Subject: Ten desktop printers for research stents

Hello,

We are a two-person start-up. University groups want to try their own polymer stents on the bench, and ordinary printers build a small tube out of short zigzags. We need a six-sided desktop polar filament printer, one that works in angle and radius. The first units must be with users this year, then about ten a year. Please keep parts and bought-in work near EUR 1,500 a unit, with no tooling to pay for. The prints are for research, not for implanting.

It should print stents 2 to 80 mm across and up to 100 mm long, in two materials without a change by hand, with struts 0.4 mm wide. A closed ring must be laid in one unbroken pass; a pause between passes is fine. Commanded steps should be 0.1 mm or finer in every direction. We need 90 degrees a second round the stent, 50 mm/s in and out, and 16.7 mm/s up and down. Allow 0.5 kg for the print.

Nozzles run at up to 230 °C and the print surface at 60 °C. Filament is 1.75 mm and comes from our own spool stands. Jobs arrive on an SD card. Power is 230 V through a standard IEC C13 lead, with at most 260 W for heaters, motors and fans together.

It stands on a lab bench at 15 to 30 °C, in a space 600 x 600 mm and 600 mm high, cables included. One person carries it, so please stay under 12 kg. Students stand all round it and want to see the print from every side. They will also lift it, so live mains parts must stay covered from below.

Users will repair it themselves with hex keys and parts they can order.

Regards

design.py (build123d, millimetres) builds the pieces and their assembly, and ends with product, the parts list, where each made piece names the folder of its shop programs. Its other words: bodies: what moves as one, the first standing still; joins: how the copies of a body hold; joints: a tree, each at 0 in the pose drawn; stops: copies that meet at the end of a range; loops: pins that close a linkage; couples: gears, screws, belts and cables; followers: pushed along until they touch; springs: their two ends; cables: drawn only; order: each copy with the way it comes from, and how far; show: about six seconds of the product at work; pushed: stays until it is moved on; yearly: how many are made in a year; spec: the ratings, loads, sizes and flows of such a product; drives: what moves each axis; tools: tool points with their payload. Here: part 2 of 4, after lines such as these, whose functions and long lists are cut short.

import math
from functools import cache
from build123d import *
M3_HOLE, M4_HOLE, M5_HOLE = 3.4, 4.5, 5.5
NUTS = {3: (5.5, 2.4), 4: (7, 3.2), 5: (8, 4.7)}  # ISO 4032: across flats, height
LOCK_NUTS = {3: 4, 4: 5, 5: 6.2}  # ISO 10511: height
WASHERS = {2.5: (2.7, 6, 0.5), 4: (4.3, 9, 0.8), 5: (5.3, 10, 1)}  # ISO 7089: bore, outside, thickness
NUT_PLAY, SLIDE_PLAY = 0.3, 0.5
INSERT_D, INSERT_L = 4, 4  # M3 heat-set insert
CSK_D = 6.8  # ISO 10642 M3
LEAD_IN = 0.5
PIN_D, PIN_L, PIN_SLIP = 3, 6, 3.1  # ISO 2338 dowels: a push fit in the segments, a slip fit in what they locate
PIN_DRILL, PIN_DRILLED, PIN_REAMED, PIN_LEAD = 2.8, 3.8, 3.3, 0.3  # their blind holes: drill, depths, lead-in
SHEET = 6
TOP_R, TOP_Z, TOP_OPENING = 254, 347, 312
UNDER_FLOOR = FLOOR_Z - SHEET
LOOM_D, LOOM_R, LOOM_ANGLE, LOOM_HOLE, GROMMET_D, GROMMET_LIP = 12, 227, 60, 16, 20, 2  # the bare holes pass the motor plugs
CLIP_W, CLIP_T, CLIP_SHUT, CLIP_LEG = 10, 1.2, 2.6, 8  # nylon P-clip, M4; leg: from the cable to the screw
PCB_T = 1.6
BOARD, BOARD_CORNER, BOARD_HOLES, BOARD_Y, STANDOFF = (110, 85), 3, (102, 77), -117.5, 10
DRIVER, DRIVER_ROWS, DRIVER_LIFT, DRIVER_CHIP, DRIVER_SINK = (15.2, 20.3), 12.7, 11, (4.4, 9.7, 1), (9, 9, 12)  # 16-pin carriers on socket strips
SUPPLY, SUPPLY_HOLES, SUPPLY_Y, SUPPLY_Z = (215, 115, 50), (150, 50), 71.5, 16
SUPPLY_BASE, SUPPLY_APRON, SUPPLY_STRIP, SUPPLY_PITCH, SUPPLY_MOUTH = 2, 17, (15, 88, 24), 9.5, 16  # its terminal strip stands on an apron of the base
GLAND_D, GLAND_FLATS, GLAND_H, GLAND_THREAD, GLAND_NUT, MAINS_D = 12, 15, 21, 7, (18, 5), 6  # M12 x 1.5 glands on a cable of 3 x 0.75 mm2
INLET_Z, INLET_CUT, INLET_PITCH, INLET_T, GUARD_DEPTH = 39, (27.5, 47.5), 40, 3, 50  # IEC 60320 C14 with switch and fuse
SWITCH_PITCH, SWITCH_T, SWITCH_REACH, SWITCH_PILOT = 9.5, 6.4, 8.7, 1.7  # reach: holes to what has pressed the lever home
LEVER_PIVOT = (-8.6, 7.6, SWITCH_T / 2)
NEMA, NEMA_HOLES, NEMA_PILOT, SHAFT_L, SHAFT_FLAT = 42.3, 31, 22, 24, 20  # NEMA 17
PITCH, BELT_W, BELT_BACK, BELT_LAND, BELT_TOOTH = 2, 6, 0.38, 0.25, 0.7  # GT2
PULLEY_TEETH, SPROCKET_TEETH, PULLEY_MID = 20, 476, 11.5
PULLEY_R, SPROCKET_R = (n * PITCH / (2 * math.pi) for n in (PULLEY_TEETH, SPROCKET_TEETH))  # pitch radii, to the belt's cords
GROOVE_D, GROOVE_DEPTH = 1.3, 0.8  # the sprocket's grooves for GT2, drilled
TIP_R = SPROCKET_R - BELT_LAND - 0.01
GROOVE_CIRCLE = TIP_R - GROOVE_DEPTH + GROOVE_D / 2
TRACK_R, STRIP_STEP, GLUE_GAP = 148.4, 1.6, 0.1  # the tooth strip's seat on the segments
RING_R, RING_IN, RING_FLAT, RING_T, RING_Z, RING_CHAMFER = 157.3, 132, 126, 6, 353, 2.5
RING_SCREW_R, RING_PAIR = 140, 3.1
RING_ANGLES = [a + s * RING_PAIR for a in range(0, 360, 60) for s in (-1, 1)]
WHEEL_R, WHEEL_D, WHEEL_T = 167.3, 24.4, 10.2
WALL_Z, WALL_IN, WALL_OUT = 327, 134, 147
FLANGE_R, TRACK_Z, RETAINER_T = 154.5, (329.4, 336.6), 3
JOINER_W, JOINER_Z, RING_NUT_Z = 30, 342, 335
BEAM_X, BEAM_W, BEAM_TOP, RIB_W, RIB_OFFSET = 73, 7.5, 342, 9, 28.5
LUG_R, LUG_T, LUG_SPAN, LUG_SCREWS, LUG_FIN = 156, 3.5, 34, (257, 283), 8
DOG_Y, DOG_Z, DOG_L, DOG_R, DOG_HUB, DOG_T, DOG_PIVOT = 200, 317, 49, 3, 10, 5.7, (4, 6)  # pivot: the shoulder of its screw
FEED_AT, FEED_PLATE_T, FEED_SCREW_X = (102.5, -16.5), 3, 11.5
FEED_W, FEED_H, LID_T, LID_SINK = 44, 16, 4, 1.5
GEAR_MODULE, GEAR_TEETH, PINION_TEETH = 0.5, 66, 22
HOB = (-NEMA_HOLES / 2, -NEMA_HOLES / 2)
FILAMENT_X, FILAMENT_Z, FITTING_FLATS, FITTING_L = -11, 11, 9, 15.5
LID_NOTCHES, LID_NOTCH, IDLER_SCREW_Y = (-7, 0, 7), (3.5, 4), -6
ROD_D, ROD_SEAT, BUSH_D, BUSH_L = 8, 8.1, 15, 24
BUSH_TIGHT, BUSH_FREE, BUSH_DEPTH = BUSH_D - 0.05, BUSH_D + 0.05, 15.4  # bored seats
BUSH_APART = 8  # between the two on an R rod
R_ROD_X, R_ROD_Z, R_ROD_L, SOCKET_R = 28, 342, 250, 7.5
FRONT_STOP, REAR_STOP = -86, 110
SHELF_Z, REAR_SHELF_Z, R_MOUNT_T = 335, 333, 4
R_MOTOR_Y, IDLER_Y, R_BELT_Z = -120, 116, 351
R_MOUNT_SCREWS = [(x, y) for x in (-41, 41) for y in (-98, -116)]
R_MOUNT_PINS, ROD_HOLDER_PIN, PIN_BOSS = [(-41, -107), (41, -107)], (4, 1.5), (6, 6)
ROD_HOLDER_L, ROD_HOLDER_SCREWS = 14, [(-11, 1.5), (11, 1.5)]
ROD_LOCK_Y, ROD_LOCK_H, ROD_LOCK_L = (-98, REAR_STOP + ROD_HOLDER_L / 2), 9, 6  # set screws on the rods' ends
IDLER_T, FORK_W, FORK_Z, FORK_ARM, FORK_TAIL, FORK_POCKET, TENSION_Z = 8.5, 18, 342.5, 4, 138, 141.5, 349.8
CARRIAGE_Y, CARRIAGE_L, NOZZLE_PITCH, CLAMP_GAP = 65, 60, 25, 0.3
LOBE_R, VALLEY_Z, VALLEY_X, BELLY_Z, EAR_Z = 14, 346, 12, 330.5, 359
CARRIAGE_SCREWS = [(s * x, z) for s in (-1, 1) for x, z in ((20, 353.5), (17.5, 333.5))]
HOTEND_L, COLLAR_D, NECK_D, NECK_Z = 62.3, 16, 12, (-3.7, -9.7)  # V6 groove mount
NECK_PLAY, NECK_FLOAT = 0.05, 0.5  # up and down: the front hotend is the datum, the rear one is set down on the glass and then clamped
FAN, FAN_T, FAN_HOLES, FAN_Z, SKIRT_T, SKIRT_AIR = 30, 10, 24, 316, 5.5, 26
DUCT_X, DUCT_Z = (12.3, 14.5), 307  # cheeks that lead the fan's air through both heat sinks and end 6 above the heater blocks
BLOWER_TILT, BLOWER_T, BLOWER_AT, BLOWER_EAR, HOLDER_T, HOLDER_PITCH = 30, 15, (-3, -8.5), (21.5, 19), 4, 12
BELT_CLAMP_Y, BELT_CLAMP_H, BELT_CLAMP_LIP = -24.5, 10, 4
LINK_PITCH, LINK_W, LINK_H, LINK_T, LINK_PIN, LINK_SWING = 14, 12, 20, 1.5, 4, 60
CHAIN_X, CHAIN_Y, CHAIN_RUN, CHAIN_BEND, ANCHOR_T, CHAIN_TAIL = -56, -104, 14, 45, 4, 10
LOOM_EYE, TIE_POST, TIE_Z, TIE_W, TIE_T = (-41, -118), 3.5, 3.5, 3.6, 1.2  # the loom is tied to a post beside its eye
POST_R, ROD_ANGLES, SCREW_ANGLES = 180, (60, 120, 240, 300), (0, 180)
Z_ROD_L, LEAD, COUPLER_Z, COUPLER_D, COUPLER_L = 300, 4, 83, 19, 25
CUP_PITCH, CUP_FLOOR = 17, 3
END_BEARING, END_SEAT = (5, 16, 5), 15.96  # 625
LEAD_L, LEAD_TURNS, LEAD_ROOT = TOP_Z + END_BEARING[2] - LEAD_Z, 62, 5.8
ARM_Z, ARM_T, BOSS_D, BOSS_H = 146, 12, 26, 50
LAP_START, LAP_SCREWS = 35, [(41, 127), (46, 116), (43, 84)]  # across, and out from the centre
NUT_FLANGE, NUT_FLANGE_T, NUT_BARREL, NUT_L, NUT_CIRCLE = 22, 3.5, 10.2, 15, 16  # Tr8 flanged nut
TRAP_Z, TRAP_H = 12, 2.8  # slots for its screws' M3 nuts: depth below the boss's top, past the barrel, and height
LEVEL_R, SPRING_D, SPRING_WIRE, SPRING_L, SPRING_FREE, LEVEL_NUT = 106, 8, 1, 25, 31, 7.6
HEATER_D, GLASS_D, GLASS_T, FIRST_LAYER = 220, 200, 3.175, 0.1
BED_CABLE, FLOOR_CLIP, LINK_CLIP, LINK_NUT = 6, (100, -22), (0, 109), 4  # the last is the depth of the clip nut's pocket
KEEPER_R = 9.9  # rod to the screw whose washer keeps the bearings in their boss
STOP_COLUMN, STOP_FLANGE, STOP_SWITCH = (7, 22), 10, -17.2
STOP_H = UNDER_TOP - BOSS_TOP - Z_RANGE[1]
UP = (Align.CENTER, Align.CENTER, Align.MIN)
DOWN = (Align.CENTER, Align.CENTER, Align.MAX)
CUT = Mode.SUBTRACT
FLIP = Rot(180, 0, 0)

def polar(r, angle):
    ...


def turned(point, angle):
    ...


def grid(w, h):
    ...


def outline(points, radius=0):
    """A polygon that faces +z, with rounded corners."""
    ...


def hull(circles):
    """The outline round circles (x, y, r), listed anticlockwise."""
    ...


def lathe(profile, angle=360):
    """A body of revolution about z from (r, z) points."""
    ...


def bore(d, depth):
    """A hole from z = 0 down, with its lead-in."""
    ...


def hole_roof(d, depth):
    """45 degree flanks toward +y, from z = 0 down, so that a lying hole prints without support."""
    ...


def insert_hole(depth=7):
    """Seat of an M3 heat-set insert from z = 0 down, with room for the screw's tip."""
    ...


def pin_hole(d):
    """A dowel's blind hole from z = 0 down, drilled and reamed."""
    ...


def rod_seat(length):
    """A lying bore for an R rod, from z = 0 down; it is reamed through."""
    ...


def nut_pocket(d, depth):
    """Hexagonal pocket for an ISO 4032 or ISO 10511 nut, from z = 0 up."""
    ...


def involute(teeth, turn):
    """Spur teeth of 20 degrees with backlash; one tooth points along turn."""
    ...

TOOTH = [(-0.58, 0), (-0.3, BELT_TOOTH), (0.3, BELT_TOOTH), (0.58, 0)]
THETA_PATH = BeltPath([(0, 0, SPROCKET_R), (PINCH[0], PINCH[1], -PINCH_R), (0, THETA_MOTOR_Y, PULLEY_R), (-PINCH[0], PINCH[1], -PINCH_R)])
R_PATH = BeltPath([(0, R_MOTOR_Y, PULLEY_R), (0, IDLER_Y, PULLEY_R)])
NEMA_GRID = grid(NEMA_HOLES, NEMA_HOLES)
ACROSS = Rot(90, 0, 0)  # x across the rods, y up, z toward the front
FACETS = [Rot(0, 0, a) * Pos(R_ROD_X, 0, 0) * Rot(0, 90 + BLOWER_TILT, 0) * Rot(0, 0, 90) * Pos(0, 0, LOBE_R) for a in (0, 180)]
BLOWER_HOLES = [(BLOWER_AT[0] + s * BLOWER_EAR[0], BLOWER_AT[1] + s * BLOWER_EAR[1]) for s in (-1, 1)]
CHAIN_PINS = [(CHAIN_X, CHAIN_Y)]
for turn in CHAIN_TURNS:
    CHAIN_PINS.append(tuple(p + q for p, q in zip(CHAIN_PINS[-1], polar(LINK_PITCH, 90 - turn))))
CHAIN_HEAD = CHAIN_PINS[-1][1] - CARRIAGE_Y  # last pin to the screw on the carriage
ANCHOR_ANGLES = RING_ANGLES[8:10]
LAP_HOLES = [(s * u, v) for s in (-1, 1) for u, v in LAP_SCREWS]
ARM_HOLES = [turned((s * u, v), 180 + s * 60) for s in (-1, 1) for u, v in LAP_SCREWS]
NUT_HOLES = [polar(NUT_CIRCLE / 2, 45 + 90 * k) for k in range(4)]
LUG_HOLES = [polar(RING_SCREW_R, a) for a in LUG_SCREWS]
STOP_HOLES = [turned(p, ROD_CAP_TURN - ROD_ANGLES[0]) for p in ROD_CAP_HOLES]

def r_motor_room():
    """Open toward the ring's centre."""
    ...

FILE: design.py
@cache
def make_joiner():
    with BuildPart() as joiner:
        with BuildSketch() as plan:
            with Locations((-RING_SCREW_R, 0)):
                Circle(WALL_OUT + 1.5)
                Circle(WALL_IN - 1, mode=CUT)
            Rectangle(30, JOINER_W, mode=Mode.INTERSECT)
            fillet(plan.vertices(), 2)
        extrude(amount=RING_Z - JOINER_Z)
        with Locations((-RING_SCREW_R, 0)), Locations(*[polar(RING_SCREW_R, a) for a in RING_ANGLES[:2]]):
            Hole(M4_HOLE / 2)
    return joiner.part


@cache
def make_retaining_ring():
    with BuildPart() as ring:
        with BuildSketch():
            Circle(FLANGE_R)
            Circle(WALL_OUT + 0.35, mode=CUT)
        extrude(amount=RETAINER_T)
    return ring.part


@cache
def make_tooth_strip():
    """One closed band, so that the pitch has no joint. With the belt's cords on its pitch circle, each tooth in the wrap lies in a groove."""
    with BuildPart() as strip:
        with BuildSketch():
            Circle(TIP_R)
            Circle(TRACK_R + GLUE_GAP, mode=CUT)
            with PolarLocations(GROOVE_CIRCLE, SPROCKET_TEETH):
                Circle(GROOVE_D / 2, mode=CUT)
        extrude(amount=BELT_W)
    return strip.part


@cache
def make_theta_lug():
    """Lies under the front segment; its fin reaches down to the dog."""
    with BuildPart() as lug:
        add(Rot(0, 0, 270 - LUG_SPAN / 2) * lathe([(WALL_IN, 0), (FLANGE_R, 0), (FLANGE_R, -LUG_T), (WALL_IN, -LUG_T)], LUG_SPAN))
        add(r_motor_room(), mode=CUT)
        with BuildSketch(), Locations((0, LUG_FIN / 2 - LUG_R)):
            SlotCenterToCenter(LUG_FIN, 2 * DOG_R, rotation=90)
        extrude(amount=DOG_Z + 0.4 - WALL_Z)
        with Locations(*LUG_HOLES):
            Hole(M3_HOLE / 2)
    return lug.part


@cache
def make_rod_mount():
    """Carries the R motor and the rods' front ends; about the motor's axis."""
    rod_z, stop, back = R_ROD_Z - SHELF_Z, FRONT_STOP - R_MOTOR_Y, -R_ROD_L / 2 - 2.5 - R_MOTOR_Y
    with BuildPart() as mount:
        with BuildSketch():
            RectangleRounded(NEMA, NEMA, 3)
            for s in (-1, 1):
                add(outline([(s * 17, back), (s * 37, back), (s * 46, back + 4), (s * 46, stop - 7), (s * 24, stop - 7), (s * 17, NEMA / 2)]))
        extrude(amount=R_MOUNT_T)
        with BuildSketch(Plane.XZ.offset(-stop)):
            with Locations((-R_ROD_X, rod_z), (R_ROD_X, rod_z)):
                Circle(rod_z)
                Rectangle(2 * rod_z, rod_z, align=(Align.CENTER, Align.MAX))
        extrude(amount=stop - back)
        with Locations(*[(x, ROD_LOCK_Y[0] - R_MOTOR_Y, rod_z + ROD_LOCK_H) for x in (-R_ROD_X, R_ROD_X)]):
            Cylinder(INSERT_D, ROD_LOCK_H, align=DOWN)
            Hole(INSERT_D / 2, ROD_LOCK_H)
        with Locations(*[Pos(x, stop, rod_z) * Rot(0, 0, 180) * ACROSS for x in (-R_ROD_X, R_ROD_X)]):
            add(rod_seat(stop - back), mode=CUT)
        Hole(NEMA_PILOT / 2 + 0.15)  # NEMA 17 face
        with Locations(*NEMA_GRID, *[(x, y - R_MOTOR_Y) for x, y in R_MOUNT_SCREWS]):
            Hole(M3_HOLE / 2)
        with Locations(*[(x, y - R_MOTOR_Y) for x, y in R_MOUNT_PINS]):
            Cylinder(PIN_BOSS[0] / 2, PIN_BOSS[1], align=UP)
            add(FLIP * pin_hole(PIN_SLIP), mode=CUT)
    return mount.part


@cache
def make_rod_holder():
    """Carries a rod's rear end; about its set screw. With both unscrewed, and the rod mount, the R unit lifts out of the ring."""
    rod_z = R_ROD_Z - REAR_SHELF_Z
    with BuildPart() as holder:
        extrude(hull([(*p, 4.5) for p in ROD_HOLDER_SCREWS]), amount=R_MOUNT_T)
        with BuildSketch(Plane.XZ), Locations((0, rod_z)):
            Circle(SOCKET_R)
            Rectangle(2 * SOCKET_R, rod_z, align=(Align.CENTER, Align.MAX))
        extrude(amount=ROD_HOLDER_L / 2, both=True)
        with Locations((0, 0, rod_z + ROD_LOCK_H)):
            Cylinder(INSERT_D, ROD_LOCK_H, align=DOWN)
            Hole(INSERT_D / 2, ROD_LOCK_H)
        with Locations(Pos(0, -ROD_HOLDER_L / 2, rod_z) * ACROSS):
            add(rod_seat(ROD_HOLDER_L), mode=CUT)
        with Locations(*ROD_HOLDER_SCREWS):
            Hole(M3_HOLE / 2)
        with Locations(Pos(*ROD_HOLDER_PIN) * FLIP):
            add(pin_hole(PIN_SLIP), mode=CUT)
    return holder.part


@cache
def make_idler_fork():
    """About the idler's axis; the tail slides in the rear segment."""
    r, tail, back = FORK_W / 2, FORK_TAIL - IDLER_Y, RING_IN - 2.5 - IDLER_Y
    roof = FORK_ARM + IDLER_T
    with BuildPart() as fork:
        extrude(hull([(0, 0, 5), (r - 2, 13, 2), (2 - r, 13, 2)]), amount=FORK_ARM)
        with Locations((0, 10, 0)):
            Box(FORK_W, tail - 10, RING_Z - FORK_Z - 0.4, align=(Align.CENTER, Align.MIN, Align.MIN))
            Box(FORK_W, back - 10, roof, align=(Align.CENTER, Align.MIN, Align.MIN))
        with BuildSketch(Plane.XY.offset(roof)):
            Circle(r)
            Rectangle(FORK_W, back, align=(Align.CENTER, Align.MIN))
        extrude(amount=3)
        Hole(M3_HOLE / 2)
        with Locations(FLIP):
            Cylinder(INSERT_D / 2, FORK_ARM, align=DOWN, mode=CUT)
        with Locations(Pos(0, tail, TENSION_Z - FORK_Z) * Rot(-90, 0, 0)):
            add(insert_hole(10), mode=CUT)
    return fork.part


@cache
def make_extruder_plate():
    left = BEAM_X - FEED_AT[0]
    with BuildPart() as plate:
        extrude(outline([(x, y * (RIB_OFFSET + RIB_W / 2)) for x, y in ((left, -1), (FEED_W / 2, -1), (FEED_W / 2, 1), (left, 1))], 6), amount=FEED_PLATE_T)
        Hole(NEMA_PILOT / 2 + 0.15)  # NEMA 17 face
        with Locations(*NEMA_GRID, (FEED_SCREW_X, -RIB_OFFSET), (FEED_SCREW_X, RIB_OFFSET)):
            Hole(M3_HOLE / 2)
    return plate.part


@cache
def make_chain_anchor():
    """About the screw of the chain's fixed end."""
    x0, y0 = CHAIN_X, CHAIN_Y - CHAIN_TAIL
    screws = [(x - x0, y - y0) for x, y in (polar(RING_SCREW_R, a) for a in ANCHOR_ANGLES)]
    eye = (LOOM_EYE[0] - x0, LOOM_EYE[1] - y0)
    r, lip = LOOM_D / 2, TIE_Z + TIE_W / 2 + 0.2
    with BuildPart() as anchor:
        extrude(hull([(*screws[0], 6), (*screws[1], 6), (*eye, r + TIE_POST + 0.5), (0, 4, 7)]), amount=ANCHOR_T)
        with Locations(Pos(eye[0], eye[1] - TIE_POST, ANCHOR_T) * Rot(0, 0, 180)):
            add(lathe([(0, 0), (r, 0), (r, lip), (r + 1, lip + 1.2), (r + 1, lip + 2.2), (0, lip + 2.2)], 180))
        with Locations(*screws):
            Hole(M4_HOLE / 2)
        Hole(M3_HOLE / 2)
        with Locations(eye):
            Hole(r + 0.2)
            Box(LOOM_D, 2 * LOOM_D, ANCHOR_T, align=(Align.CENTER, Align.MIN, Align.MIN), mode=CUT)  # the loom is laid in from the side
    return anchor.part


# ================================================================ R carriage, about the middle between its rods
def carriage_section():
    valley, belly, ear = (z - R_ROD_Z for z in (VALLEY_Z, BELLY_Z, EAR_Z))
    half = [(VALLEY_X, valley), (VALLEY_X + 4.5, ear), (R_ROD_X - 1.5, ear), (R_ROD_X + 2, 0), (R_ROD_X - 3, belly - 1), (VALLEY_X + 3.5, belly - 1), (VALLEY_X + 2.5, belly)]
    with BuildSketch() as section:
        add(outline(half + [(-x, z) for x, z in half[::-1]]))
        fillet(section.vertices().group_by(Axis.Y)[-1], 2)
        with Locations((-R_ROD_X, 0), (R_ROD_X, 0)):
            Circle(LOBE_R)
        with Locations(*[(s * sum(DUCT_X) / 2, belly) for s in (-1, 1)]):
            Rectangle(DUCT_X[1] - DUCT_X[0], BELLY_Z - DUCT_Z, align=(Align.CENTER, Align.MAX))
    return section.sketch


def hotend_seat(play):
    """The room of a V6 groove mount, from its top down; the land in its groove leaves this play each way."""
    r, top, bottom = COLLAR_D / 2 + 0.15, NECK_Z[0] - play, NECK_Z[1] + play
    return lathe([(0, 0), (r, 0), (r, top), (NECK_D / 2, top), (NECK_D / 2, bottom), (r, bottom), (r, -20), (0, -20)])


def bush_seat(d, depth):
    """From a parting face down: the seat of an 8 x 15 x 24 bearing, and the rod's way."""
    return lathe([(0, 0), (d / 2 + LEAD_IN, 0), (d / 2, -LEAD_IN), (d / 2, -depth), (4.6, -depth), (4.6, -depth - 6), (0, -depth - 6)])


@cache
def make_carriage_middle():
    half = NOZZLE_PITCH / 2
    with BuildPart() as block:
        extrude(Plane.XZ * carriage_section(), amount=half, both=True)
        with Locations(*FACETS):
            Box(NOZZLE_PITCH, 12, LOBE_R, align=DOWN)  # pads for the blower holders
            with GridLocations(HOLDER_PITCH, 0, 2, 1):
                add(insert_hole(5), mode=CUT)
        for turn in (0, 180):
            face = Rot(0, 0, turn) * Pos(0, -half, 0) * ACROSS
            with Locations(*[face * Pos(x, 0) for x in (-R_ROD_X, R_ROD_X)]):
                add(bore(BUSH_TIGHT, half), mode=CUT)
            with Locations(*[face * Pos(x, z - R_ROD_Z) for x, z in CARRIAGE_SCREWS]):
                add(insert_hole(8.5), mode=CUT)
        for y, play in ((-half, NECK_PLAY), (half, NECK_FLOAT)):
            with Locations((0, y, VALLEY_Z - R_ROD_Z)):
                add(hotend_seat(play), mode=CUT)
        for d, top, bottom in ((COLLAR_D + 0.4, 0, NECK_Z[0] - NECK_PLAY), (NECK_D + 0.1, 0, -20), (COLLAR_D + 0.4, NECK_Z[1] + NECK_PLAY, -20)):
            with Locations((0, -half, VALLEY_Z - R_ROD_Z + top)):
                add(hole_roof(d, top - bottom), mode=CUT)
        with Locations((CHAIN_PINS[-1][0], 0, EAR_Z - R_ROD_Z)):
            add(insert_hole(6), mode=CUT)
    return block.part


def carriage_end(play):
    """An end block, drawn on the front side; its four screws close the gap at the parting and squeeze the hotend's neck."""
    parting = NOZZLE_PITCH / 2 + CLAMP_GAP
    with BuildPart() as block:
        extrude(Plane.XZ.offset(parting) * carriage_section(), amount=CARRIAGE_L / 2 - parting)
        with Locations(*[Pos(x, -parting, 0) * Rot(-90, 0, 0) for x in (-R_ROD_X, R_ROD_X)]):
            add(bush_seat(BUSH_FREE, BUSH_DEPTH), mode=CUT)
        with Locations((0, -NOZZLE_PITCH / 2, VALLEY_Z - R_ROD_Z)):
            add(hotend_seat(play), mode=CUT)
        with Locations(*[ACROSS * Pos(x, z - R_ROD_Z) for x, z in CARRIAGE_SCREWS]):
            Hole(M3_HOLE / 2)
    return block.part


@cache
def make_carriage_rear():
    return carriage_end(NECK_FLOAT)


@cache
def make_carriage_front():
    face = Pos(0, -CARRIAGE_L / 2, FAN_Z - R_ROD_Z) * ACROSS
    with BuildPart() as block:
        with BuildSketch(Plane(face)):
            RectangleRounded(FAN + 2, FAN + 2, 3)
            Circle(SKIRT_AIR / 2, mode=CUT)
        extrude(amount=-SKIRT_T)
        with Locations(face * Pos(0, -8, -INSERT_L)):
            Box(2 * FAN, FAN, SKIRT_T, align=(Align.CENTER, Align.MAX, Align.MAX), mode=CUT)  # keeps away from the heater block
        add(carriage_end(NECK_PLAY))
        with Locations(*[face * Pos(*p) for p in grid(FAN_HOLES, FAN_HOLES)]):
            add(insert_hole(SKIRT_T), mode=CUT)  # 30 mm fan
        with Locations((0, BELT_CLAMP_Y, VALLEY_Z - R_ROD_Z)):
            add(insert_hole(), mode=CUT)
    return block.part


@cache
def make_bearing_spacer():  # with the blocks' shoulders it keeps a rod's two bearings in place
    with BuildPart() as spacer:
        with BuildSketch():
            Circle(BUSH_D / 2 - 0.25)
            Circle(ROD_D / 2 + 0.8, mode=CUT)
        extrude(amount=BUSH_APART - 0.4)
    return spacer.part


@cache
def make_blower_holder():
    """Lies on the carriage's pad, z outward and y up the slope; its duct turns the air under the heater block, onto the nozzle's tip."""
    mouth, x0, x1, top = BLOWER_AT[1] - 25.5, BLOWER_AT[0] + 5.5, BLOWER_AT[0] + 25.5, HOLDER_T + BLOWER_T
    with BuildPart() as holder:
        extrude(hull([(*BLOWER_HOLES[0], 4.5), (x1 - 3, mouth, 3), (*BLOWER_HOLES[1], 4.5), (-HOLDER_PITCH / 2 - 2, 2, 5)]), amount=HOLDER_T)
        extrude(Plane.YZ.offset(x0) * outline([(mouth, 0), (mouth, top), (mouth - 7, top), (mouth - 19.5, 6.5), (mouth - 13, 0)]), amount=x1 - x0)
        extrude(Plane.YZ.offset(x0 + 1.2) * outline([(mouth, HOLDER_T + 1.2), (mouth, top - 1.2), (mouth - 6.5, top - 1.2), (mouth - 19.7, 4.6), (mouth - 16.9, 2.6), (mouth - 11.5, 5.6)]), amount=x1 - x0 - 2.4, mode=CUT)
        with Locations(*BLOWER_HOLES):
            Cylinder(INSERT_D / 2, HOLDER_T, align=UP, mode=CUT)
        with Locations((0, 0, HOLDER_T)), GridLocations(HOLDER_PITCH, 0, 2, 1):
            CounterSinkHole(M3_HOLE / 2, CSK_D / 2, HOLDER_T, 90)
    return holder.part


@cache
def make_belt_clamp():
    """About its screw; a toothed slot, open below, takes six teeth of the belt's right run, and a lip over the carriage's face keeps it from turning."""
    y0, run = CARRIAGE_Y + BELT_CLAMP_Y, R_PATH.legs[0][1] - R_MOTOR_Y
    face, land = -CARRIAGE_L / 2 - BELT_CLAMP_Y, PULLEY_R - BELT_LAND
    front, rear, left, right = face - BELT_CLAMP_LIP, 3.5, -4.5, VALLEY_X - 0.5
    teeth = [y for k in range(R_PATH.teeth // 2) if front - 2 < (y := k * R_PATH.pitch - run - y0) < rear + 2]
    with BuildPart() as clamp:
        with BuildSketch():
            add(outline([(left, front), (right, front), (right, rear), (left, rear)], 1))
            Circle(M3_HOLE / 2, mode=CUT)
        extrude(amount=BELT_CLAMP_H)
        extrude(outline([(left, front), (right, front), (right, face), (left, face)], 1), amount=-BELT_CLAMP_LIP)
        slot = outline([(PULLEY_R + BELT_BACK, front - 3), *[(land - depth, y + u) for y in teeth for u, depth in TOOTH], (PULLEY_R + BELT_BACK, rear + 3)])
        extrude(Pos(0, 0, -BELT_CLAMP_LIP) * slot, amount=BELT_CLAMP_LIP + R_BELT_Z + BELT_W / 2 - VALLEY_Z, mode=CUT)
    return clamp.part


# ================================================================ Z carriage, about the machine's centre line
def link_plan():
    """A bed link, lying across +y."""
    half = [(38, 134), (46, 134), (53, 115), (48, 107), (55, 97), (48, 76), (36, 77), (32, 88)]
    with BuildSketch() as plan:
        with BuildLine():
            left = [(-u, v) for u, v in half]
            Polyline(*half[::-1])
            ThreePointArc(half[0], (0, 119), left[0])
            Polyline(*left)
            ThreePointArc(left[-1], (0, 93), half[-1])
        make_face()
        fillet(plan.vertices(), 3)
    return plan.sketch


@cache
def make_bed_link():
    with BuildPart() as link:
        extrude(link_plan(), amount=ARM_T, dir=(0, 0, 1))
        with Locations((LAP_START + 20, 105), (-LAP_START - 20, 105)):
            Box(40, 80, ARM_T / 2, align=UP, mode=CUT)  # half laps
        with Locations(*LAP_HOLES):
            Hole(M3_HOLE / 2)
        with Locations(LINK_CLIP):
            Hole(M4_HOLE / 2)  # for the bed cable's clip
            add(nut_pocket(4, LINK_NUT), mode=CUT)
    return link.part


def bed_arm(nut_side):
    """Between the posts at 240 and 300 degrees; nut_side -1 or 1 gives that boss a lead nut in place of bearings."""
    bosses = {s: polar(POST_R, 270 + 30 * s) for s in (-1, 1)}
    x, y = bosses[1]
    half = [(x - 8, y - 9), (x + 11.5, y), *[turned(p, 240) for p in ((46, 135), (LAP_START + 0.2, 131), (LAP_START + 0.2, 79), (48, 76))]]
    with BuildSketch() as plan:
        with BuildLine():
            left = [(-u, v) for u, v in half]
            ThreePointArc(left[0], (0, -126), half[0])
            Polyline(*half)
            ThreePointArc(half[-1], (0, -94), left[-1])
            Polyline(*left[::-1])
        make_face()
    barrel = (NUT_BARREL + SLIDE_PLAY) / 2  # the nut finds its place on the screw before it is fixed
    r, lap = BOSS_D / 2, [(45, 138), (53.4, 115), (49, 107), (55.4, 97), (47.6, 73)]
    with BuildPart() as blend:
        with BuildSketch(Plane.XZ):
            with BuildLine():
                Polyline((r - 1, ARM_T + 20), (0, ARM_T + 20), (0, 0), (r + 20, 0), (r + 20, ARM_T + 0.3))
                RadiusArc((r + 20, ARM_T + 0.3), (r - 1, ARM_T + 20), 24)
            make_face()
        revolve(axis=Axis.Z)
    with BuildPart() as arm:
        with Locations(*bosses.values()):
            add(blend.part)
        extrude(plan.sketch, amount=BOSS_H, dir=(0, 0, 1), mode=Mode.INTERSECT)
        extrude(plan.sketch, amount=ARM_T, dir=(0, 0, 1))
        with Locations(*bosses.values()):
            Cylinder(r, BOSS_H, align=UP)
        for turn in (120, 240):
            extrude(Pos(0, 0, ARM_T / 2) * Rot(0, 0, turn) * outline(lap + [(-u, v) for u, v in lap[::-1]]), amount=ARM_T, mode=CUT)
        with Locations(*ARM_HOLES):
            Cylinder(M3_HOLE / 2, ARM_T / 2, align=UP, mode=CUT)
            add(nut_pocket(3, 3), mode=CUT)
        with Locations((0, -LEVEL_R)):
            Cylinder(M3_HOLE / 2, ARM_T, align=UP, mode=CUT)
            add(nut_pocket(3, LEVEL_NUT), mode=CUT)
        for side, at in bosses.items():
            with Locations((*at, BOSS_H)):
                if side == nut_side:  # Tr8 flanged nut above; the coupler enters from below
                    add(lathe([(0, 0), (barrel + LEAD_IN, 0), (barrel, -LEAD_IN), (barrel, -13), (COUPLER_D / 2 + 1, -18.5), (COUPLER_D / 2 + 1, -BOSS_H), (0, -BOSS_H)]), mode=CUT)
                    with Locations(*[Rot(0, 0, 30 * side - 45 + 90 * k) * Pos(NUT_CIRCLE / 2, 0) for k in range(4)]):
                        Hole(M3_HOLE / 2, TRAP_Z + 6)
                        with Locations((0, 0, -TRAP_Z - TRAP_H)):  # the nuts slide in from outside
                            add(nut_pocket(3, TRAP_H), mode=CUT)
                            Box(BOSS_D / 2, NUTS[3][0] + NUT_PLAY, TRAP_H, align=(Align.MIN, Align.CENTER, Align.MIN), mode=CUT)
                else:
                    add(bush_seat(BUSH_TIGHT, 2 * BUSH_L), mode=CUT)
                    with Locations(polar(KEEPER_R, 270 + 30 * side)):
                        Hole(SWITCH_PILOT / 2, 11)
    return arm.part


@cache
def make_front_arm():
    return bed_arm(0)


@cache
def make_right_arm():
    return bed_arm(-1)


@cache
def make_left_arm():
    return bed_arm(1)


@cache
def make_bed_spring():
    with BuildPart() as spring:
        with BuildSketch():
            Circle(SPRING_D / 2)
            Circle(SPRING_D / 2 - SPRING_WIRE, mode=CUT)
        extrude(amount=SPRING_L)
    return spring.part


@cache
def make_rod_cup():
    depth = UNDER_FLOOR - (TOP_Z - Z_ROD_L)
    with BuildPart() as cup:
        with BuildSketch():
            SlotCenterToCenter(CUP_PITCH - 4, 13, rotation=90)
        extrude(amount=-depth - CUP_FLOOR)
        add(bore(ROD_SEAT, depth), mode=CUT)
        with GridLocations(0, CUP_PITCH, 1, 2):
            add(insert_hole(), mode=CUT)
    return cup.part


@cache
def make_z_stop():
    """About a rear rod, which it clears. It hangs from the top plate, as the nozzles do, on the screws of that rod's cap."""
    width, length = STOP_COLUMN
    x0, x1, y1 = -SWITCH_T / 2 - width, -SWITCH_T / 2, -ROD_D / 2 - 1
    with BuildPart() as stop:
        with BuildSketch(Plane.XY.offset(STOP_H)):
            add(hull([(x0 + width / 2, y1 - length + width / 2, width / 2), (*STOP_HOLES[1], 4.5), (x0 + width / 2, y1 - width / 2, width / 2)]))
            Circle(-y1, mode=CUT)
        extrude(amount=-STOP_FLANGE)
        extrude(outline([(x0, y1), (x0, y1 - length), (x1, y1 - length), (x1, y1)], 1), amount=STOP_H)
        with Locations(*[(*p, STOP_H) for p in STOP_HOLES]):
            add(insert_hole(), mode=CUT)
        with Locations(*[Pos(0, STOP_SWITCH + s * SWITCH_PITCH / 2, SWITCH_REACH) * Rot(0, 90, 0) for s in (-1, 1)]):
            Hole(SWITCH_PILOT / 2)
    return stop.part


@cache
def make_control_board():
    with BuildPart() as board:
        with BuildSketch():
            RectangleRounded(*BOARD, BOARD_CORNER)
            with Locations(*grid(*BOARD_HOLES)):
                Circle(1.6, mode=CUT)
        extrude(amount=PCB_T)
    return board.part


# ================================================================ standard fasteners
def screw(d, length, head, key, top, depth):
    with BuildPart() as part:
        add(lathe([(0, -length), (0.38 * d, -length), (d / 2, 0.12 * d - length), *head, (0, top)]))
        with BuildSketch(Plane.XY.offset(top)):
            RegularPolygon(key / 2, 6, major_radius=False)
        extrude(amount=-depth, mode=CUT)
    return part.part


@cache
def make_cap_screw(d, length):  # ISO 4762
    r, key = {3: (2.75, 2.5), 4: (3.5, 3)}[d]
    return screw(d, length, [(d / 2, 0), (r, 0), (r, 0.9 * d), (r - 0.1 * d, d)], key, d, 0.55 * d)


@cache
def make_button_screw(d, length):  # ISO 7380
    r, key = {3: (2.85, 2), 4: (3.8, 2.5), 5: (4.75, 3)}[d]
    return screw(d, length, [(d / 2, 0), (r, 0), (r, 0.08 * d), (0.86 * r, 0.28 * d), (0.5 * r, 0.55 * d)], key, 0.55 * d, 0.35 * d)


@cache
def make_sunk_screw(length):  # ISO 10642 M3
    return screw(3, length, [(1.5, -1.86), (3.36, 0)], 2, 0, 1.3)


@cache
def make_set_screw(length):  # ISO 4026 M3
    return screw(3, length, [(1.5, 0)], 1.5, 0, 2.3)


@cache
def make_shoulder_screw():  # M3; the shoulder stands on z = 0
    r, length = DOG_PIVOT[0] / 2, DOG_PIVOT[1]
    return screw(3, 7, [(1.5, -1.5), (1.1, -1.5), (1.1, 0), (r, 0), (r, length), (3.5, length), (3.5, length + 2.7), (3.2, length + 3)], 2, length + 3, 1.5)


@cache
def make_pin():  # ISO 2338
    r = PIN_D / 2
    return lathe([(0, 0), (r - PIN_LEAD, 0), (r, PIN_LEAD), (r, PIN_L - PIN_LEAD), (r - PIN_LEAD, PIN_L), (0, PIN_L)])


@cache
def make_tapping_screw(d, length):
    r, h = 0.95 * d, 0.83 * d
    with BuildPart() as part:
        add(lathe([(0, -length), (0.1 * d, -length), (d / 2, 0.8 * d - length), (d / 2, 0), (r, 0), (r, 0.58 * h), (0.65 * r, h), (0, h)]))
        with Locations((0, 0, h), Pos(0, 0, h) * Rot(0, 0, 90)):
            Box(d, 0.2 * d, h / 2, align=DOWN, mode=CUT)
    return part.part


@cache
def make_nut(d, locking=False):  # ISO 4032, ISO 10511
    with BuildPart() as nut:
        with BuildSketch():
            RegularPolygon(NUTS[d][0] / 2, 6, major_radius=False)
        extrude(amount=NUTS[d][1])
        if locking:
            Cylinder(0.72 * d, LOCK_NUTS[d], align=UP)
        Hole(d / 2)
    return nut.part


@cache
def make_sleeve(bore_d, outside, z0, z1):
    """Washers, spacers, inserts, bushes and bearing rings."""
    return lathe([(bore_d / 2, z0), (outside / 2, z0), (outside / 2, z1), (bore_d / 2, z1)])


def make_washer(d):
    bore_d, outside, thickness = WASHERS[d]
    return make_sleeve(bore_d, outside, 0, thickness)


def make_insert():
    return make_sleeve(3, INSERT_D, -INSERT_L, 0)


@cache
def make_standoff():
    with BuildPart() as standoff:
        with BuildSketch():
            RegularPolygon(2.75, 6, major_radius=False, rotation=30)
            Circle(1.5, mode=CUT)
        extrude(amount=STANDOFF)
    return standoff.part


# ================================================================ bought drive parts
def motor_slice(top, length, corner):
    with BuildPart() as block:
        with Locations((0, 0, top)):
            Box(NEMA, NEMA, length, align=DOWN)
        chamfer(block.edges().filter_by(Axis.Z), corner)
    return block.part


@cache
def make_motor_caps(length):
    with BuildPart() as caps:
        add(motor_slice(0, 8, 4.5))
        Cylinder(NEMA_PILOT / 2, 2, align=UP)
        with Locations((0, 0, 2)):
            CounterBoreHole(2.55, 4.5, 0.6, 9)
        with Locations(*NEMA_GRID):
            Cylinder(1.5, 4.5, align=DOWN, mode=CUT)
        add(motor_slice(9 - length, 9, 4.5))
        with Locations((0, 0, -length)):
            Cylinder(4.5, 2, align=UP, mode=CUT)
            with Locations(*NEMA_GRID):
                Cylinder(2.8, 1.2, align=UP, mode=CUT)
    return caps.part


@cache
def make_motor_stator(length):
    return motor_slice(-8, length - 17, 6)


@cache
def make_motor_socket(length):  # keyed JST PH socket
    with BuildPart() as socket:
        with Locations((0, -NEMA / 2, 4.5 - length)):
            Box(16, 6, 6, align=(Align.CENTER, Align.MAX, Align.CENTER))
            with Locations((0, -2, 0)):
                Box(13.6, 4, 3.6, align=(Align.CENTER, Align.MAX, Align.CENTER), mode=CUT)
                Box(8, 4, 3, align=(Align.CENTER, Align.MAX, Align.MIN), mode=CUT)
    return socket.part


@cache
def make_motor_shaft():
    with BuildPart() as shaft:
        add(lathe([(0, -6.95), (2.5, -6.95), (2.5, SHAFT_L - 0.3), (2.2, SHAFT_L), (0, SHAFT_L)]))
        with Locations((0, 2, SHAFT_L)):
            Box(5, 1, SHAFT_FLAT, align=(Align.CENTER, Align.MIN, Align.MAX), mode=CUT)
    return shaft.part


def pulley_teeth():
    r = PULLEY_R - BELT_LAND - 0.01
    groove = [(r, -6.4), (r - 0.75, -4.2), (r - 0.75, 4.2), (r, 6.4)]
    return outline([polar(q, a + 360 * k / PULLEY_TEETH) for k in range(PULLEY_TEETH) for q, a in groove])


def radial(turn, r, z):
    """A place at radius r, its z axis pointing outward."""
    return Rot(0, 0, turn) * Pos(r, 0, z) * Rot(0, 90, 0)


PULLEY_SET = [(0, 2.5, 3.5), (90, 2, 3.5)]  # turn, tip and height of the set screws; the second bears on the flat
COUPLER_SET = [(90, 2, 5), (0, 2.5, 5), (90, 4, COUPLER_L - 5), (0, 4, COUPLER_L - 5)]


@cache
def make_pulley():
    with BuildPart() as pulley:
        Cylinder(8, PULLEY_MID - 3.5, align=UP)
        extrude(pulley_teeth(), amount=PULLEY_MID + 3.5)
        with Locations((0, 0, PULLEY_MID + 3.5)):
            Cylinder(8, 1, align=UP)
        Hole(2.5)
        with Locations(*[radial(turn, 0, z) for turn, _, z in PULLEY_SET]):
            Cylinder(1.5, 9, align=UP, mode=CUT)
    return pulley.part


def set_screws(spots):
    with BuildPart() as screws:
        for turn, tip, z in spots:
            with Locations(radial(turn, tip, z)):
                Cylinder(1.5, 5, align=UP)
            with BuildSketch(Plane(radial(turn, tip + 5, z))):
                RegularPolygon(0.75, 6, major_radius=False)
            extrude(amount=-2.5, mode=CUT)
    return screws.part


@cache
def make_pulley_screws():
    return set_screws(PULLEY_SET)


@cache
def make_coupler():
    r = COUPLER_D / 2
    slits = [p for z in (8.5, 10.9, 13.3, 15.7) for p in ((r, z), (r - 2.5, z), (r - 2.5, z + 0.6), (r, z + 0.6))]
    with BuildPart() as coupler:
        add(lathe([(2.5, 0), (r - 0.5, 0), (r, 0.5), *slits, (r, COUPLER_L - 0.5), (r - 0.5, COUPLER_L), (4, COUPLER_L), (4, COUPLER_L / 2), (2.5, COUPLER_L / 2)]))
        with Locations(*[radial(turn, 0, z) for turn, _, z in COUPLER_SET]):
            Cylinder(1.5, r + 1, align=UP, mode=CUT)
    return coupler.part


@cache
def make_coupler_screws():
    return set_screws(COUPLER_SET)


@cache
def make_lead_screw():
    """Tr8 x 4, two starts, threaded right through. Its top is turned down below the root for the bearing, so the nut runs on at either end."""
    r, root, journal, end = ROD_D / 2, LEAD_ROOT / 2, END_BEARING[0] / 2, LEAD_TURNS * LEAD
    with BuildSketch() as section:
        with BuildLine():
            for a in (0, 180):
                ThreePointArc(polar(r, a - 33), polar(r, a), polar(r, a + 33))
                Line(polar(r, a + 33), polar(root, a + 60))
                ThreePointArc(polar(root, a + 60), polar(root, a + 90), polar(root, a + 120))
                Line(polar(root, a + 120), polar(r, a + 147))
        make_face()
    turn = Solid.extrude_linear_with_rotation(section.face(), (0, 0, 0), (0, 0, LEAD), 360)
    with BuildPart() as foot:
        add(turn)
        add(lathe([(root - 0.2, 0), (r + 1, 0), (r + 1, r + 1.2 - root)]), mode=CUT)  # chamfer
    with BuildPart() as head:
        add(Pos(0, 0, end - LEAD) * turn)
        add(lathe([(root - 0.2, end), (r + 1, end), (r + 1, end + root - r - 1.2)]), mode=CUT)
        add(lathe([(0, end), (journal, end), (journal, LEAD_L - LEAD_IN), (journal - LEAD_IN, LEAD_L), (0, LEAD_L)]))
    flanks = [Pos(0, 0, k * LEAD) * f for k in range(1, LEAD_TURNS - 1) for f in turn.faces().sort_by(Axis.Z)[1:-1]]
    return Solid(Shell([*foot.faces().sort_by(Axis.Z)[:-1], *flanks, *head.faces().sort_by(Axis.Z)[1:]]))


@cache
def make_lead_nut():
    with BuildPart() as nut:
        add(lathe([(4.03, NUT_FLANGE_T), (NUT_FLANGE / 2, NUT_FLANGE_T), (NUT_FLANGE / 2, 0), (NUT_BARREL / 2, 0), (NUT_BARREL / 2, NUT_FLANGE_T - NUT_L), (4.03, NUT_FLANGE_T - NUT_L)]))
        with Locations(*NUT_HOLES):
            Hole(1.75)
    return nut.part


@cache
def make_rod(length):
    r = ROD_D / 2
    return lathe([(0, 0), (r - LEAD_IN, 0), (r, LEAD_IN), (r, length - LEAD_IN), (r - LEAD_IN, length), (0, length)])


@cache
def make_bush():
    r = BUSH_D / 2
    grooves = [p for z in (3.2, BUSH_L - 4.3) for p in ((r, z), (r - 0.35, z), (r - 0.35, z + 1.1), (r, z + 1.1))]
    return lathe([(4.03, 0), (r, 0), *grooves, (r, BUSH_L), (4.03, BUSH_L)])


@cache
def make_wheel():
    """Its 90 degree groove runs on the ring's chamfers."""
    r, mid = WHEEL_D / 2, WHEEL_T / 2
    root = WHEEL_R - RING_R - (RING_T / 2 - RING_CHAMFER) - 0.01
    half = [(r, r - root), (r, mid - 1.9), (r - 1.9, mid), (8, mid), (8, mid - 0.3), (4.28, mid - 0.3)]
    return lathe([(root, mid), *[(q, mid + z) for q, z in half], *[(q, mid - z) for q, z in half[::-1]]])


@cache
def make_wheel_hub():
    return make_sleeve(5, 8.5, 0, WHEEL_T)


@cache
def make_idler():
    with BuildPart() as idler:
        extrude(pulley_teeth(), amount=3.3, both=True)
        with Locations((0, 0, -3.65), (0, 0, 3.65)):
            Cylinder(9, 0.7)
        Hole(2.53)
    return idler.part

def belt(path):
    with BuildLine() as back:
        for (start, arc, _), following in zip(path.legs, [*path.legs[1:], path.legs[0]]):
            ThreePointArc(*[path.point(start + arc * k / 2, BELT_BACK) for k in range(3)])
            Line(path.point(start + arc, BELT_BACK), path.point(following[0], BELT_BACK))
    teeth = Wire.make_polygon([path.point(k * path.pitch + u, -BELT_LAND - depth) for k in range(path.teeth) for u, depth in TOOTH])
    return Solid.extrude(Face(back.wire(), [teeth]), (0, 0, BELT_W))


@cache
def make_theta_belt():
    return belt(THETA_PATH)


@cache
def make_r_belt():
    return belt(R_PATH)


# ================================================================ bought extruders, hotends and chain
@cache
def make_extruder_body():
    with BuildPart() as body:
        with BuildSketch():
            RectangleRounded(FEED_W, FEED_W, 3)
        extrude(amount=FEED_H)
        Cylinder(6.5, 10.5, align=UP, mode=CUT)
        Hole(2.8)
        with Locations((*HOB, 0.5)):
            Cylinder(17.5, 5, align=UP, mode=CUT)
            Cylinder(4.2, FEED_H, align=UP, mode=CUT)
            Cylinder(2.5, FEED_H - 0.5, align=UP)  # the hob turns on this sleeve
        with Locations(*NEMA_GRID):
            Hole(M3_HOLE / 2)
        with Locations((0, -FEED_W / 2, FILAMENT_Z)):
            Box(19, 26, 7, mode=CUT)  # the lever's slot
        with Locations(Pos(FILAMENT_X, FEED_W / 2, FILAMENT_Z) * Rot(-90, 0, 0)):
            CounterBoreHole(1, 3, 5.5, FEED_W)
        with BuildSketch(Plane.YZ.offset(FEED_W / 2)), Locations((IDLER_SCREW_Y, FILAMENT_Z)):  # the sunk head of the idler's tension screw
            Circle(4)
            Circle(3.5, mode=CUT)
            RegularPolygon(1.25, 6, major_radius=False)
        extrude(amount=-2, mode=CUT)
    return body.part


@cache
def make_extruder_lid():
    with BuildPart() as lid:
        with BuildSketch(Plane.XY.offset(FEED_H)):
            RectangleRounded(FEED_W, FEED_W, 3)
            Circle(2.8, mode=CUT)
        extrude(amount=LID_T)
        with Locations(*[(x, -FEED_W / 2, FEED_H + LID_T) for x in LID_NOTCHES]):
            Box(*LID_NOTCH, LID_T / 2, align=(Align.CENTER, Align.MIN, Align.MAX), mode=CUT)
        with Locations(*[(*p, FEED_H + LID_T) for p in NEMA_GRID]):
            CounterBoreHole(M3_HOLE / 2, 3, LID_SINK)
    return lid.part


@cache
def make_extruder_lever():
    with BuildPart() as lever:
        with BuildSketch(Plane.XY.offset(FILAMENT_Z)):
            add(outline([(-9.4, -9.1), (-9.4, -22.6), (-17, -22.6), (-17, -30), (-4, -34), (2, -43), (7.5, -43), (7.5, -9.1)], 1))
            for pocket in ([(-8, -25), (-8, -30.5), (-3, -32), (-3, -25)], [(-1, -25), (-1, -33), (5.5, -33), (5.5, -25)], [(0, -35), (3, -40.5), (5.5, -40.5), (5.5, -35)]):
                add(outline(pocket), mode=CUT)
        extrude(amount=3.5, both=True)
        with Locations(Pos(FILAMENT_X, 0, FILAMENT_Z) * ACROSS):
            Hole(1)
    return lever.part


@cache
def make_extruder_gear():
    """The big wheel on its hobbed shaft, about its own axis."""
    with BuildPart() as gear:
        extrude(Pos(0, 0, 1) * involute(GEAR_TEETH, 45 + 180 / GEAR_TEETH), amount=4)
        with Locations((0, 0, 1)), PolarLocations(10, 6):
            Hole(3)
        add(lathe([(0, 0.55), (4, 0.55), (4, FILAMENT_Z - 1), (3.6, FILAMENT_Z), (4, FILAMENT_Z + 1), (4, FEED_H - 0.05), (0, FEED_H - 0.05)]))
        Hole(2.54)
    return gear.part


@cache
def make_pinion():
    with BuildPart() as pinion:
        extrude(Pos(0, 0, 0.5) * involute(PINION_TEETH, 225), amount=5)
        with Locations((0, 0, 5.5)):
            Cylinder(4.5, 4.5, align=UP)
        Hole(2.5)
        with Locations((0, 2, 2)):
            Box(4, 1, 8, align=(Align.CENTER, Align.MIN, Align.MIN))  # on the shaft's flat
    return pinion.part


@cache
def make_fitting():
    """The R belt's two runs pass its flats."""
    with BuildPart() as fitting:
        with BuildSketch():
            RegularPolygon(FITTING_FLATS / 2, 6, major_radius=False, rotation=30)
        extrude(amount=8.5)
        add(lathe([(0, -5), (3, -5), (3, 0), (4.4, 0), (4.4, 9.5), (3.8, 11.5), (0, 11.5)]))
        Hole(2.05)
        add(make_fitting_collar(), mode=CUT)
    return fitting.part


@cache
def make_fitting_collar():
    return lathe([(2.05, 5), (3.6, 5), (3.6, 7), (2.8, 7), (2.8, FITTING_L - 1.8), (5, FITTING_L - 1.8), (5, FITTING_L), (2.05, FITTING_L)])


@cache
def make_heat_sink():
    r = COLLAR_D / 2
    fins = [p for k in range(11) for p in ((4.5, -16.7 - 2.5 * k), (11.15, -16.7 - 2.5 * k), (11.15, -17.7 - 2.5 * k), (4.5, -17.7 - 2.5 * k))]
    return lathe([(3, 0), (r, 0), (r, NECK_Z[0]), (NECK_D / 2, NECK_Z[0]), (NECK_D / 2, NECK_Z[1]), (r, NECK_Z[1]), (r, -12.7), (4.5, -12.7), *fins[:-1], (1, -42.7), (1, -28), (2.1, -28), (2.1, -6), (3, -6)])


@cache
def make_heater_block():
    with BuildPart() as block:
        with Locations((-2, 0, -45.3)):
            Box(20, 16, 11.5, align=DOWN)
        with Locations((0, 0, -42.7)):
            Cylinder(1.4, 2.6, align=DOWN)  # heat break
            Hole(1)
        with Locations(Pos(-7.5, 0, -52) * ACROSS):
            Hole(3)
        with Locations(Pos(5.5, 0, -52) * ACROSS):
            Hole(1.5)
    return block.part


@cache
def make_heater_sock():  # keeps the block's heat from the printed parts
    with BuildPart() as sock:
        with Locations((-2, 0, -44.3)):
            Box(22.4, 18.4, 13.7, align=DOWN)
        with Locations((-2, 0, -45.3)):
            Box(20, 16, 11.5, align=DOWN, mode=CUT)
        with Locations((0, 0, -44.3)):
            Hole(4.5)
        with Locations(Pos(-7.5, 0, -52) * ACROSS):
            Hole(3.2)
        with Locations(Pos(5.5, 0, -52) * ACROSS):
            Hole(1.7)
    return sock.part


@cache
def make_cartridges():
    with BuildPart() as cartridges:
        with Locations(Pos(-7.5, 0, -52) * ACROSS):
            Cylinder(3, 20)  # heater
        with Locations(Pos(5.5, 0, -52) * ACROSS):
            Cylinder(1.5, 15)  # thermistor
    return cartridges.part


@cache
def make_nozzle():
    with BuildPart() as nozzle:
        with BuildSketch(Plane.XY.offset(-56.8)):
            RegularPolygon(3.5, 6, major_radius=False)
        extrude(amount=-3.2)
        with Locations((0, 0, -HOTEND_L)):
            Cone(0.4, 2.2, HOTEND_L - 60, align=UP)
            Hole(0.15)
    return nozzle.part


@cache
def make_fan(size, holes):
    air, hub = size / 2 - 1.2, size / 4 + 0.5
    with BuildPart() as fan:
        with BuildSketch():
            RectangleRounded(size, size, 2.5)
            Circle(air, mode=CUT)
            with Locations(*grid(holes, holes)):
                Circle(1.6, mode=CUT)
        extrude(amount=FAN_T)
        with PolarLocations((air + hub) / 2 - 0.9, 3, 90):
            Box(air - hub + 3.2, 2, 1.8, align=UP)
        Cylinder(hub, FAN_T - 0.5, align=UP)
        with PolarLocations((air + hub) / 2 - 0.5, 7), Locations(Pos(0, 0, 5.8) * Rot(40, 0, 0)):
            Box(air - hub - 0.4, 6.5, 0.8)
    return fan.part


@cache
def make_blower():
    """50 x 15, its outlet toward -y."""
    with BuildPart() as blower:
        with BuildSketch():
            Circle(24.5)
            with Locations((15.5, -12.75)):
                Rectangle(20, 25.5)
            SlotCenterPoint((0, 0), BLOWER_EAR, 7.5)
        extrude(amount=BLOWER_T)
        with Locations(BLOWER_EAR, (-BLOWER_EAR[0], -BLOWER_EAR[1])):
            Hole(M3_HOLE / 2)
        with BuildSketch(Plane.XY.offset(BLOWER_T)):
            Circle(16)
            Circle(10, mode=CUT)
        extrude(amount=1.5 - BLOWER_T, mode=CUT)
        with Locations((15.5, -25.5, BLOWER_T / 2)):
            Box(17.6, 22, BLOWER_T - 2.4, align=(Align.CENTER, Align.MIN, Align.CENTER), mode=CUT)
    return blower.part


def chain_piece(behind, ahead, screw_at=None):
    """Cable chain on its side, along x: pinned cheeks at x = 0 if behind is 0, holed cheeks at x = ahead if that is a pitch or the fixed end."""
    r, step = LINK_W / 2, LINK_T + 0.1
    pins, holes = behind == 0, behind < 0 or screw_at is None
    with BuildPart() as link:
        for z, z_in in ((0, step), (LINK_H - LINK_T, LINK_H - LINK_T - step)):
            with BuildSketch(Plane.XY.offset(z)):  # outer cheek
                with Locations(((behind + ahead) / 2, 0)):
                    Rectangle(ahead - behind, LINK_W)
                if holes:
                    with Locations((ahead, 0)):
                        Circle(r)
                        Circle(LINK_PIN / 2 + 0.05, mode=CUT)
                if pins:
                    Circle(r + 0.2, mode=CUT)
                    Rectangle(10, LINK_W + 1, mode=CUT)
            extrude(amount=LINK_T)
            if pins:
                with BuildSketch(Plane.XY.offset(z_in)):  # inner cheek
                    Circle(r)
                    Rectangle(7.6, LINK_W, align=(Align.MIN, Align.CENTER))
                extrude(amount=LINK_T)
                with Locations((0, 0, min(z, z_in))):
                    Cylinder(LINK_PIN / 2, LINK_T + step, align=UP)
        x0, x1 = (3.5 if pins else behind), (ahead - 4.5 if holes else ahead)
        for side in (-1, 1):  # cross bars
            with Locations(((x0 + x1) / 2, side * (r - 0.6), LINK_H / 2)):
                Box(x1 - x0, 1.2, LINK_H - 4 * step)
            with Locations((7 if pins else behind + 2, side * (r - 0.6), LINK_H / 2)):
                Box(1.2 if pins else 4, 1.2, LINK_H)
        if screw_at is not None:
            with Locations((screw_at, 0, LINK_H)):
                CounterBoreHole(M3_HOLE / 2, 3.1, LINK_H - LINK_T)
    return link.part


@cache
def make_chain_link():
    return chain_piece(0, LINK_PITCH)


@cache
def make_chain_tail():
    return chain_piece(-CHAIN_TAIL - 4.5, 0, -CHAIN_TAIL)


@cache
def make_chain_head():
    return chain_piece(0, CHAIN_HEAD + 4.5, CHAIN_HEAD)


# ================================================================ bought electrics
@cache
def make_heater():
    with BuildPart() as heater:
        Cylinder(HEATER_D / 2, PCB_T, align=UP)
        with PolarLocations(LEVEL_R, 3, 270):
            Hole(M3_HOLE / 2)
    return heater.part


@cache
def make_glass():
    r = GLASS_D / 2
    return lathe([(0, 0), (r, 0), (r, GLASS_T - 1), (r - 1, GLASS_T), (0, GLASS_T)])


@cache
def make_supply():
    length, width, height = SUPPLY
    with BuildPart() as supply:
        Box(length, width, SUPPLY_BASE, align=UP)
        with Locations((-SUPPLY_APRON / 2, 0)):
            Box(length - SUPPLY_APRON, width, height, align=UP)
        with Locations((length / 2 - SUPPLY_APRON + SUPPLY_STRIP[0] / 2, 0)):
            Box(*SUPPLY_STRIP, align=UP)  # nine terminals under their flap
            with GridLocations(0, SUPPLY_PITCH, 1, 9), Locations((4, 0, SUPPLY_MOUTH)):
                Box(8, 7.5, 7, mode=CUT)
        with Locations((0, 20 - width / 2, height)), GridLocations(7, 0, 22, 1):
            Box(3, 26, 4, mode=CUT)
        with Locations((0, -width / 2, height - 14)), GridLocations(14, 0, 4, 1):
            Box(3, 4, 8, mode=CUT)
        with BuildSketch(Plane.XY.offset(height)):
            with Locations((-40, 18)):
                for r in (28, 21, 14):
                    Circle(r)
                    Circle(r - 4, mode=CUT)
                Rectangle(60, 3, mode=CUT)
                Rectangle(3, 60, mode=CUT)
        extrude(amount=-2, mode=CUT)
        with Locations(*grid(*SUPPLY_HOLES)):
            Cylinder(2, 5, align=UP, mode=CUT)
    return supply.part


@cache
def make_inlet():
    with BuildPart() as inlet:
        with BuildSketch():
            RectangleRounded(31, 51.5, 2)
            SlotCenterToCenter(INLET_PITCH, 10)
        extrude(amount=INLET_T)
        with BuildSketch():
            RectangleRounded(INLET_CUT[0] - 0.4, INLET_CUT[1] - 0.4, 2.3)
        extrude(amount=-24)
        extrude(Pos(0, -13.5, INLET_T) * outline([(-12.3, -8.3), (12.3, -8.3), (12.3, 3.3), (7.3, 8.3), (-7.3, 8.3), (-12.3, 3.3)]), amount=-16.5, mode=CUT)
        with Locations((-7, -15.5, -15), (7, -15.5, -15), (0, -11.5, -15)):
            Box(2, 4, 16.5, align=UP)
        with Locations((-7, -15.5, -24), (7, -15.5, -24), (0, -11.5, -24), *[(x, 14 + y, -24) for x, y in grid(8, 7)]):
            Box(0.8, 4.8, 16)
        with Locations((0, 14, INLET_T)):
            Box(19.2, 13, 12, mode=CUT)
        with Locations((0, 0.3, INLET_T)):
            Box(24, 8, 1, mode=CUT)  # fuse drawer
        with Locations((0, 0, INLET_T)), GridLocations(INLET_PITCH, 0, 2, 1):
            CounterSinkHole(M3_HOLE / 2, CSK_D / 2, INLET_T, 90)
    return inlet.part


@cache
def make_rocker():
    with BuildPart() as rocker:
        extrude(Plane.XZ.offset(-14) * outline([(-9.4, 3.8), (0, 3.8), (9.4, 6.6), (9.4, -3), (-9.4, -3)]), amount=6.4, both=True)
    return rocker.part


@cache
def make_gland():
    """Body, seal and dome nut, drawn tight on the cable."""
    r = GLAND_D / 2
    with BuildPart() as gland:
        add(lathe([(0, -GLAND_THREAD), (r - 0.7, -GLAND_THREAD), (r, 0.7 - GLAND_THREAD), (r, 0), (7.2, 0), (7.2, 0.75 * GLAND_H), (6.4, 0.9 * GLAND_H), (4.7, GLAND_H), (0, GLAND_H)]))
        for z, height in ((0, 5), (6, 7.5)):
            with BuildSketch(Plane.XY.offset(z)):
                RegularPolygon(GLAND_FLATS / 2, 6, major_radius=False, rotation=30)
            extrude(amount=height)
        Hole(MAINS_D / 2)
    return gland.part


@cache
def make_gland_nut():
    with BuildPart() as nut:
        with BuildSketch():
            RegularPolygon(GLAND_NUT[0] / 2, 6, major_radius=False)
            Circle(GLAND_D / 2, mode=CUT)
        extrude(amount=GLAND_NUT[1])
    return nut.part


@cache
def make_stepper_driver():
    """The carrier, plugged into its two socket strips."""
    with BuildPart() as driver:
        with GridLocations(DRIVER_ROWS, 0, 2, 1):
            Box(DRIVER[0] - DRIVER_ROWS, DRIVER[1], DRIVER_LIFT, align=UP)
        with Locations((0, 0, DRIVER_LIFT)):
            Box(*DRIVER, PCB_T, align=UP)
        with Locations((0, 0, DRIVER_LIFT + PCB_T)):
            Box(*DRIVER_CHIP, align=UP)
            with Locations((2.5, 7.8)):
                Cylinder(1.5, 1.2, align=UP)  # sets the current
    return driver.part


@cache
def make_driver_sink():
    """Its fins lie along the row of drivers, as the air goes."""
    with BuildPart() as sink:
        Box(*DRIVER_SINK, align=UP)
        with Locations((0, 0, 2)), GridLocations(0, 2, 1, 4):
            Box(DRIVER_SINK[0], 1.1, DRIVER_SINK[2], align=UP, mode=CUT)
    return sink.part


@cache
def make_cable_clip(d):
    """The cable lies along y, the screw toward +x."""
    r, bend, reach = (d + CLIP_T) / 2, 1 + CLIP_T / 2, d / 2 + CLIP_LEG  # to the middle of the band
    end, loop_z, upper_z = reach + CLIP_W / 2, r + CLIP_T / 2, CLIP_SHUT - CLIP_T / 2
    fall = math.degrees(math.asin((loop_z - upper_z - bend) / (r + bend)))
    bend_x = polar(r + bend, fall)[0]
    with BuildPart() as clip:
        with BuildLine(Plane.XZ) as path:
            Line((end, CLIP_T / 2), (0, CLIP_T / 2))
            CenterArc((0, loop_z), r, -90, -270 - fall)
            CenterArc((bend_x, upper_z + bend), bend, 180 - fall, 90 + fall)
            Line((bend_x, upper_z), (end, upper_z))
        with BuildSketch(Plane(origin=(end, 0, CLIP_T / 2), x_dir=(0, 1, 0), z_dir=(-1, 0, 0))):
            Rectangle(CLIP_W, CLIP_T)
        sweep(path=path.line)
        with Locations((reach, 0)):
            Cylinder(2.2, 10, mode=CUT)
        fillet(clip.edges().filter_by(Axis.Z).group_by(Axis.X)[-1], 0.4 * CLIP_W)
    return clip.part


@cache
def make_grommet():
    """A flange above the sheet, and a bead that springs out below it. It is split, and goes round the loom once that is laid."""
    r, inside, flange, half = LOOM_HOLE / 2, LOOM_D / 2, GROMMET_D / 2, SHEET / 2
    return lathe([(r, half), (flange, half), (flange - 1, half + GROMMET_LIP), (inside, half + GROMMET_LIP), (inside, -half - GROMMET_LIP), (r - 0.5, -half - GROMMET_LIP), (r + 0.7, -half), (r, -half)], 358)


@cache
def make_cable_tie():
    """About the loom, drawn tight round it and the post."""
    with BuildPart() as tie:
        with BuildSketch(), Locations((0, -TIE_POST / 2)):
            SlotCenterToCenter(TIE_POST, LOOM_D + 2 * TIE_T, rotation=90)
            SlotCenterToCenter(TIE_POST, LOOM_D, rotation=90, mode=CUT)
        extrude(amount=TIE_W / 2, both=True)
        with Locations((0, LOOM_D / 2 + 0.1)):
            Box(6.4, 4.6, 6.2, align=(Align.CENTER, Align.MIN, Align.CENTER))
    return tie.part


@cache
def make_switch():
    with BuildPart() as case:
        with Locations((0, 2.2)):
            Box(19.8, 10.2, SWITCH_T, align=UP)
        with GridLocations(SWITCH_PITCH, 0, 2, 1):
            Hole(1.175)
        with Locations(*[(x, -6.1, SWITCH_T / 2) for x in (-8, 0.8, 8)]):
            Box(0.5, 6.4, 3.2)
        with Locations(LEVER_PIVOT):
            Cylinder(0.65, 3.8, mode=CUT)
    return case.part


@cache
def make_switch_lever():
    with BuildPart() as lever:
        with Locations(Pos(LEVER_PIVOT) * Rot(0, 0, 12.5)):
            Cylinder(0.6, 3.6)
            Box(16, 0.3, 3.6, align=(Align.MIN, Align.CENTER, Align.CENTER))
    return lever.part
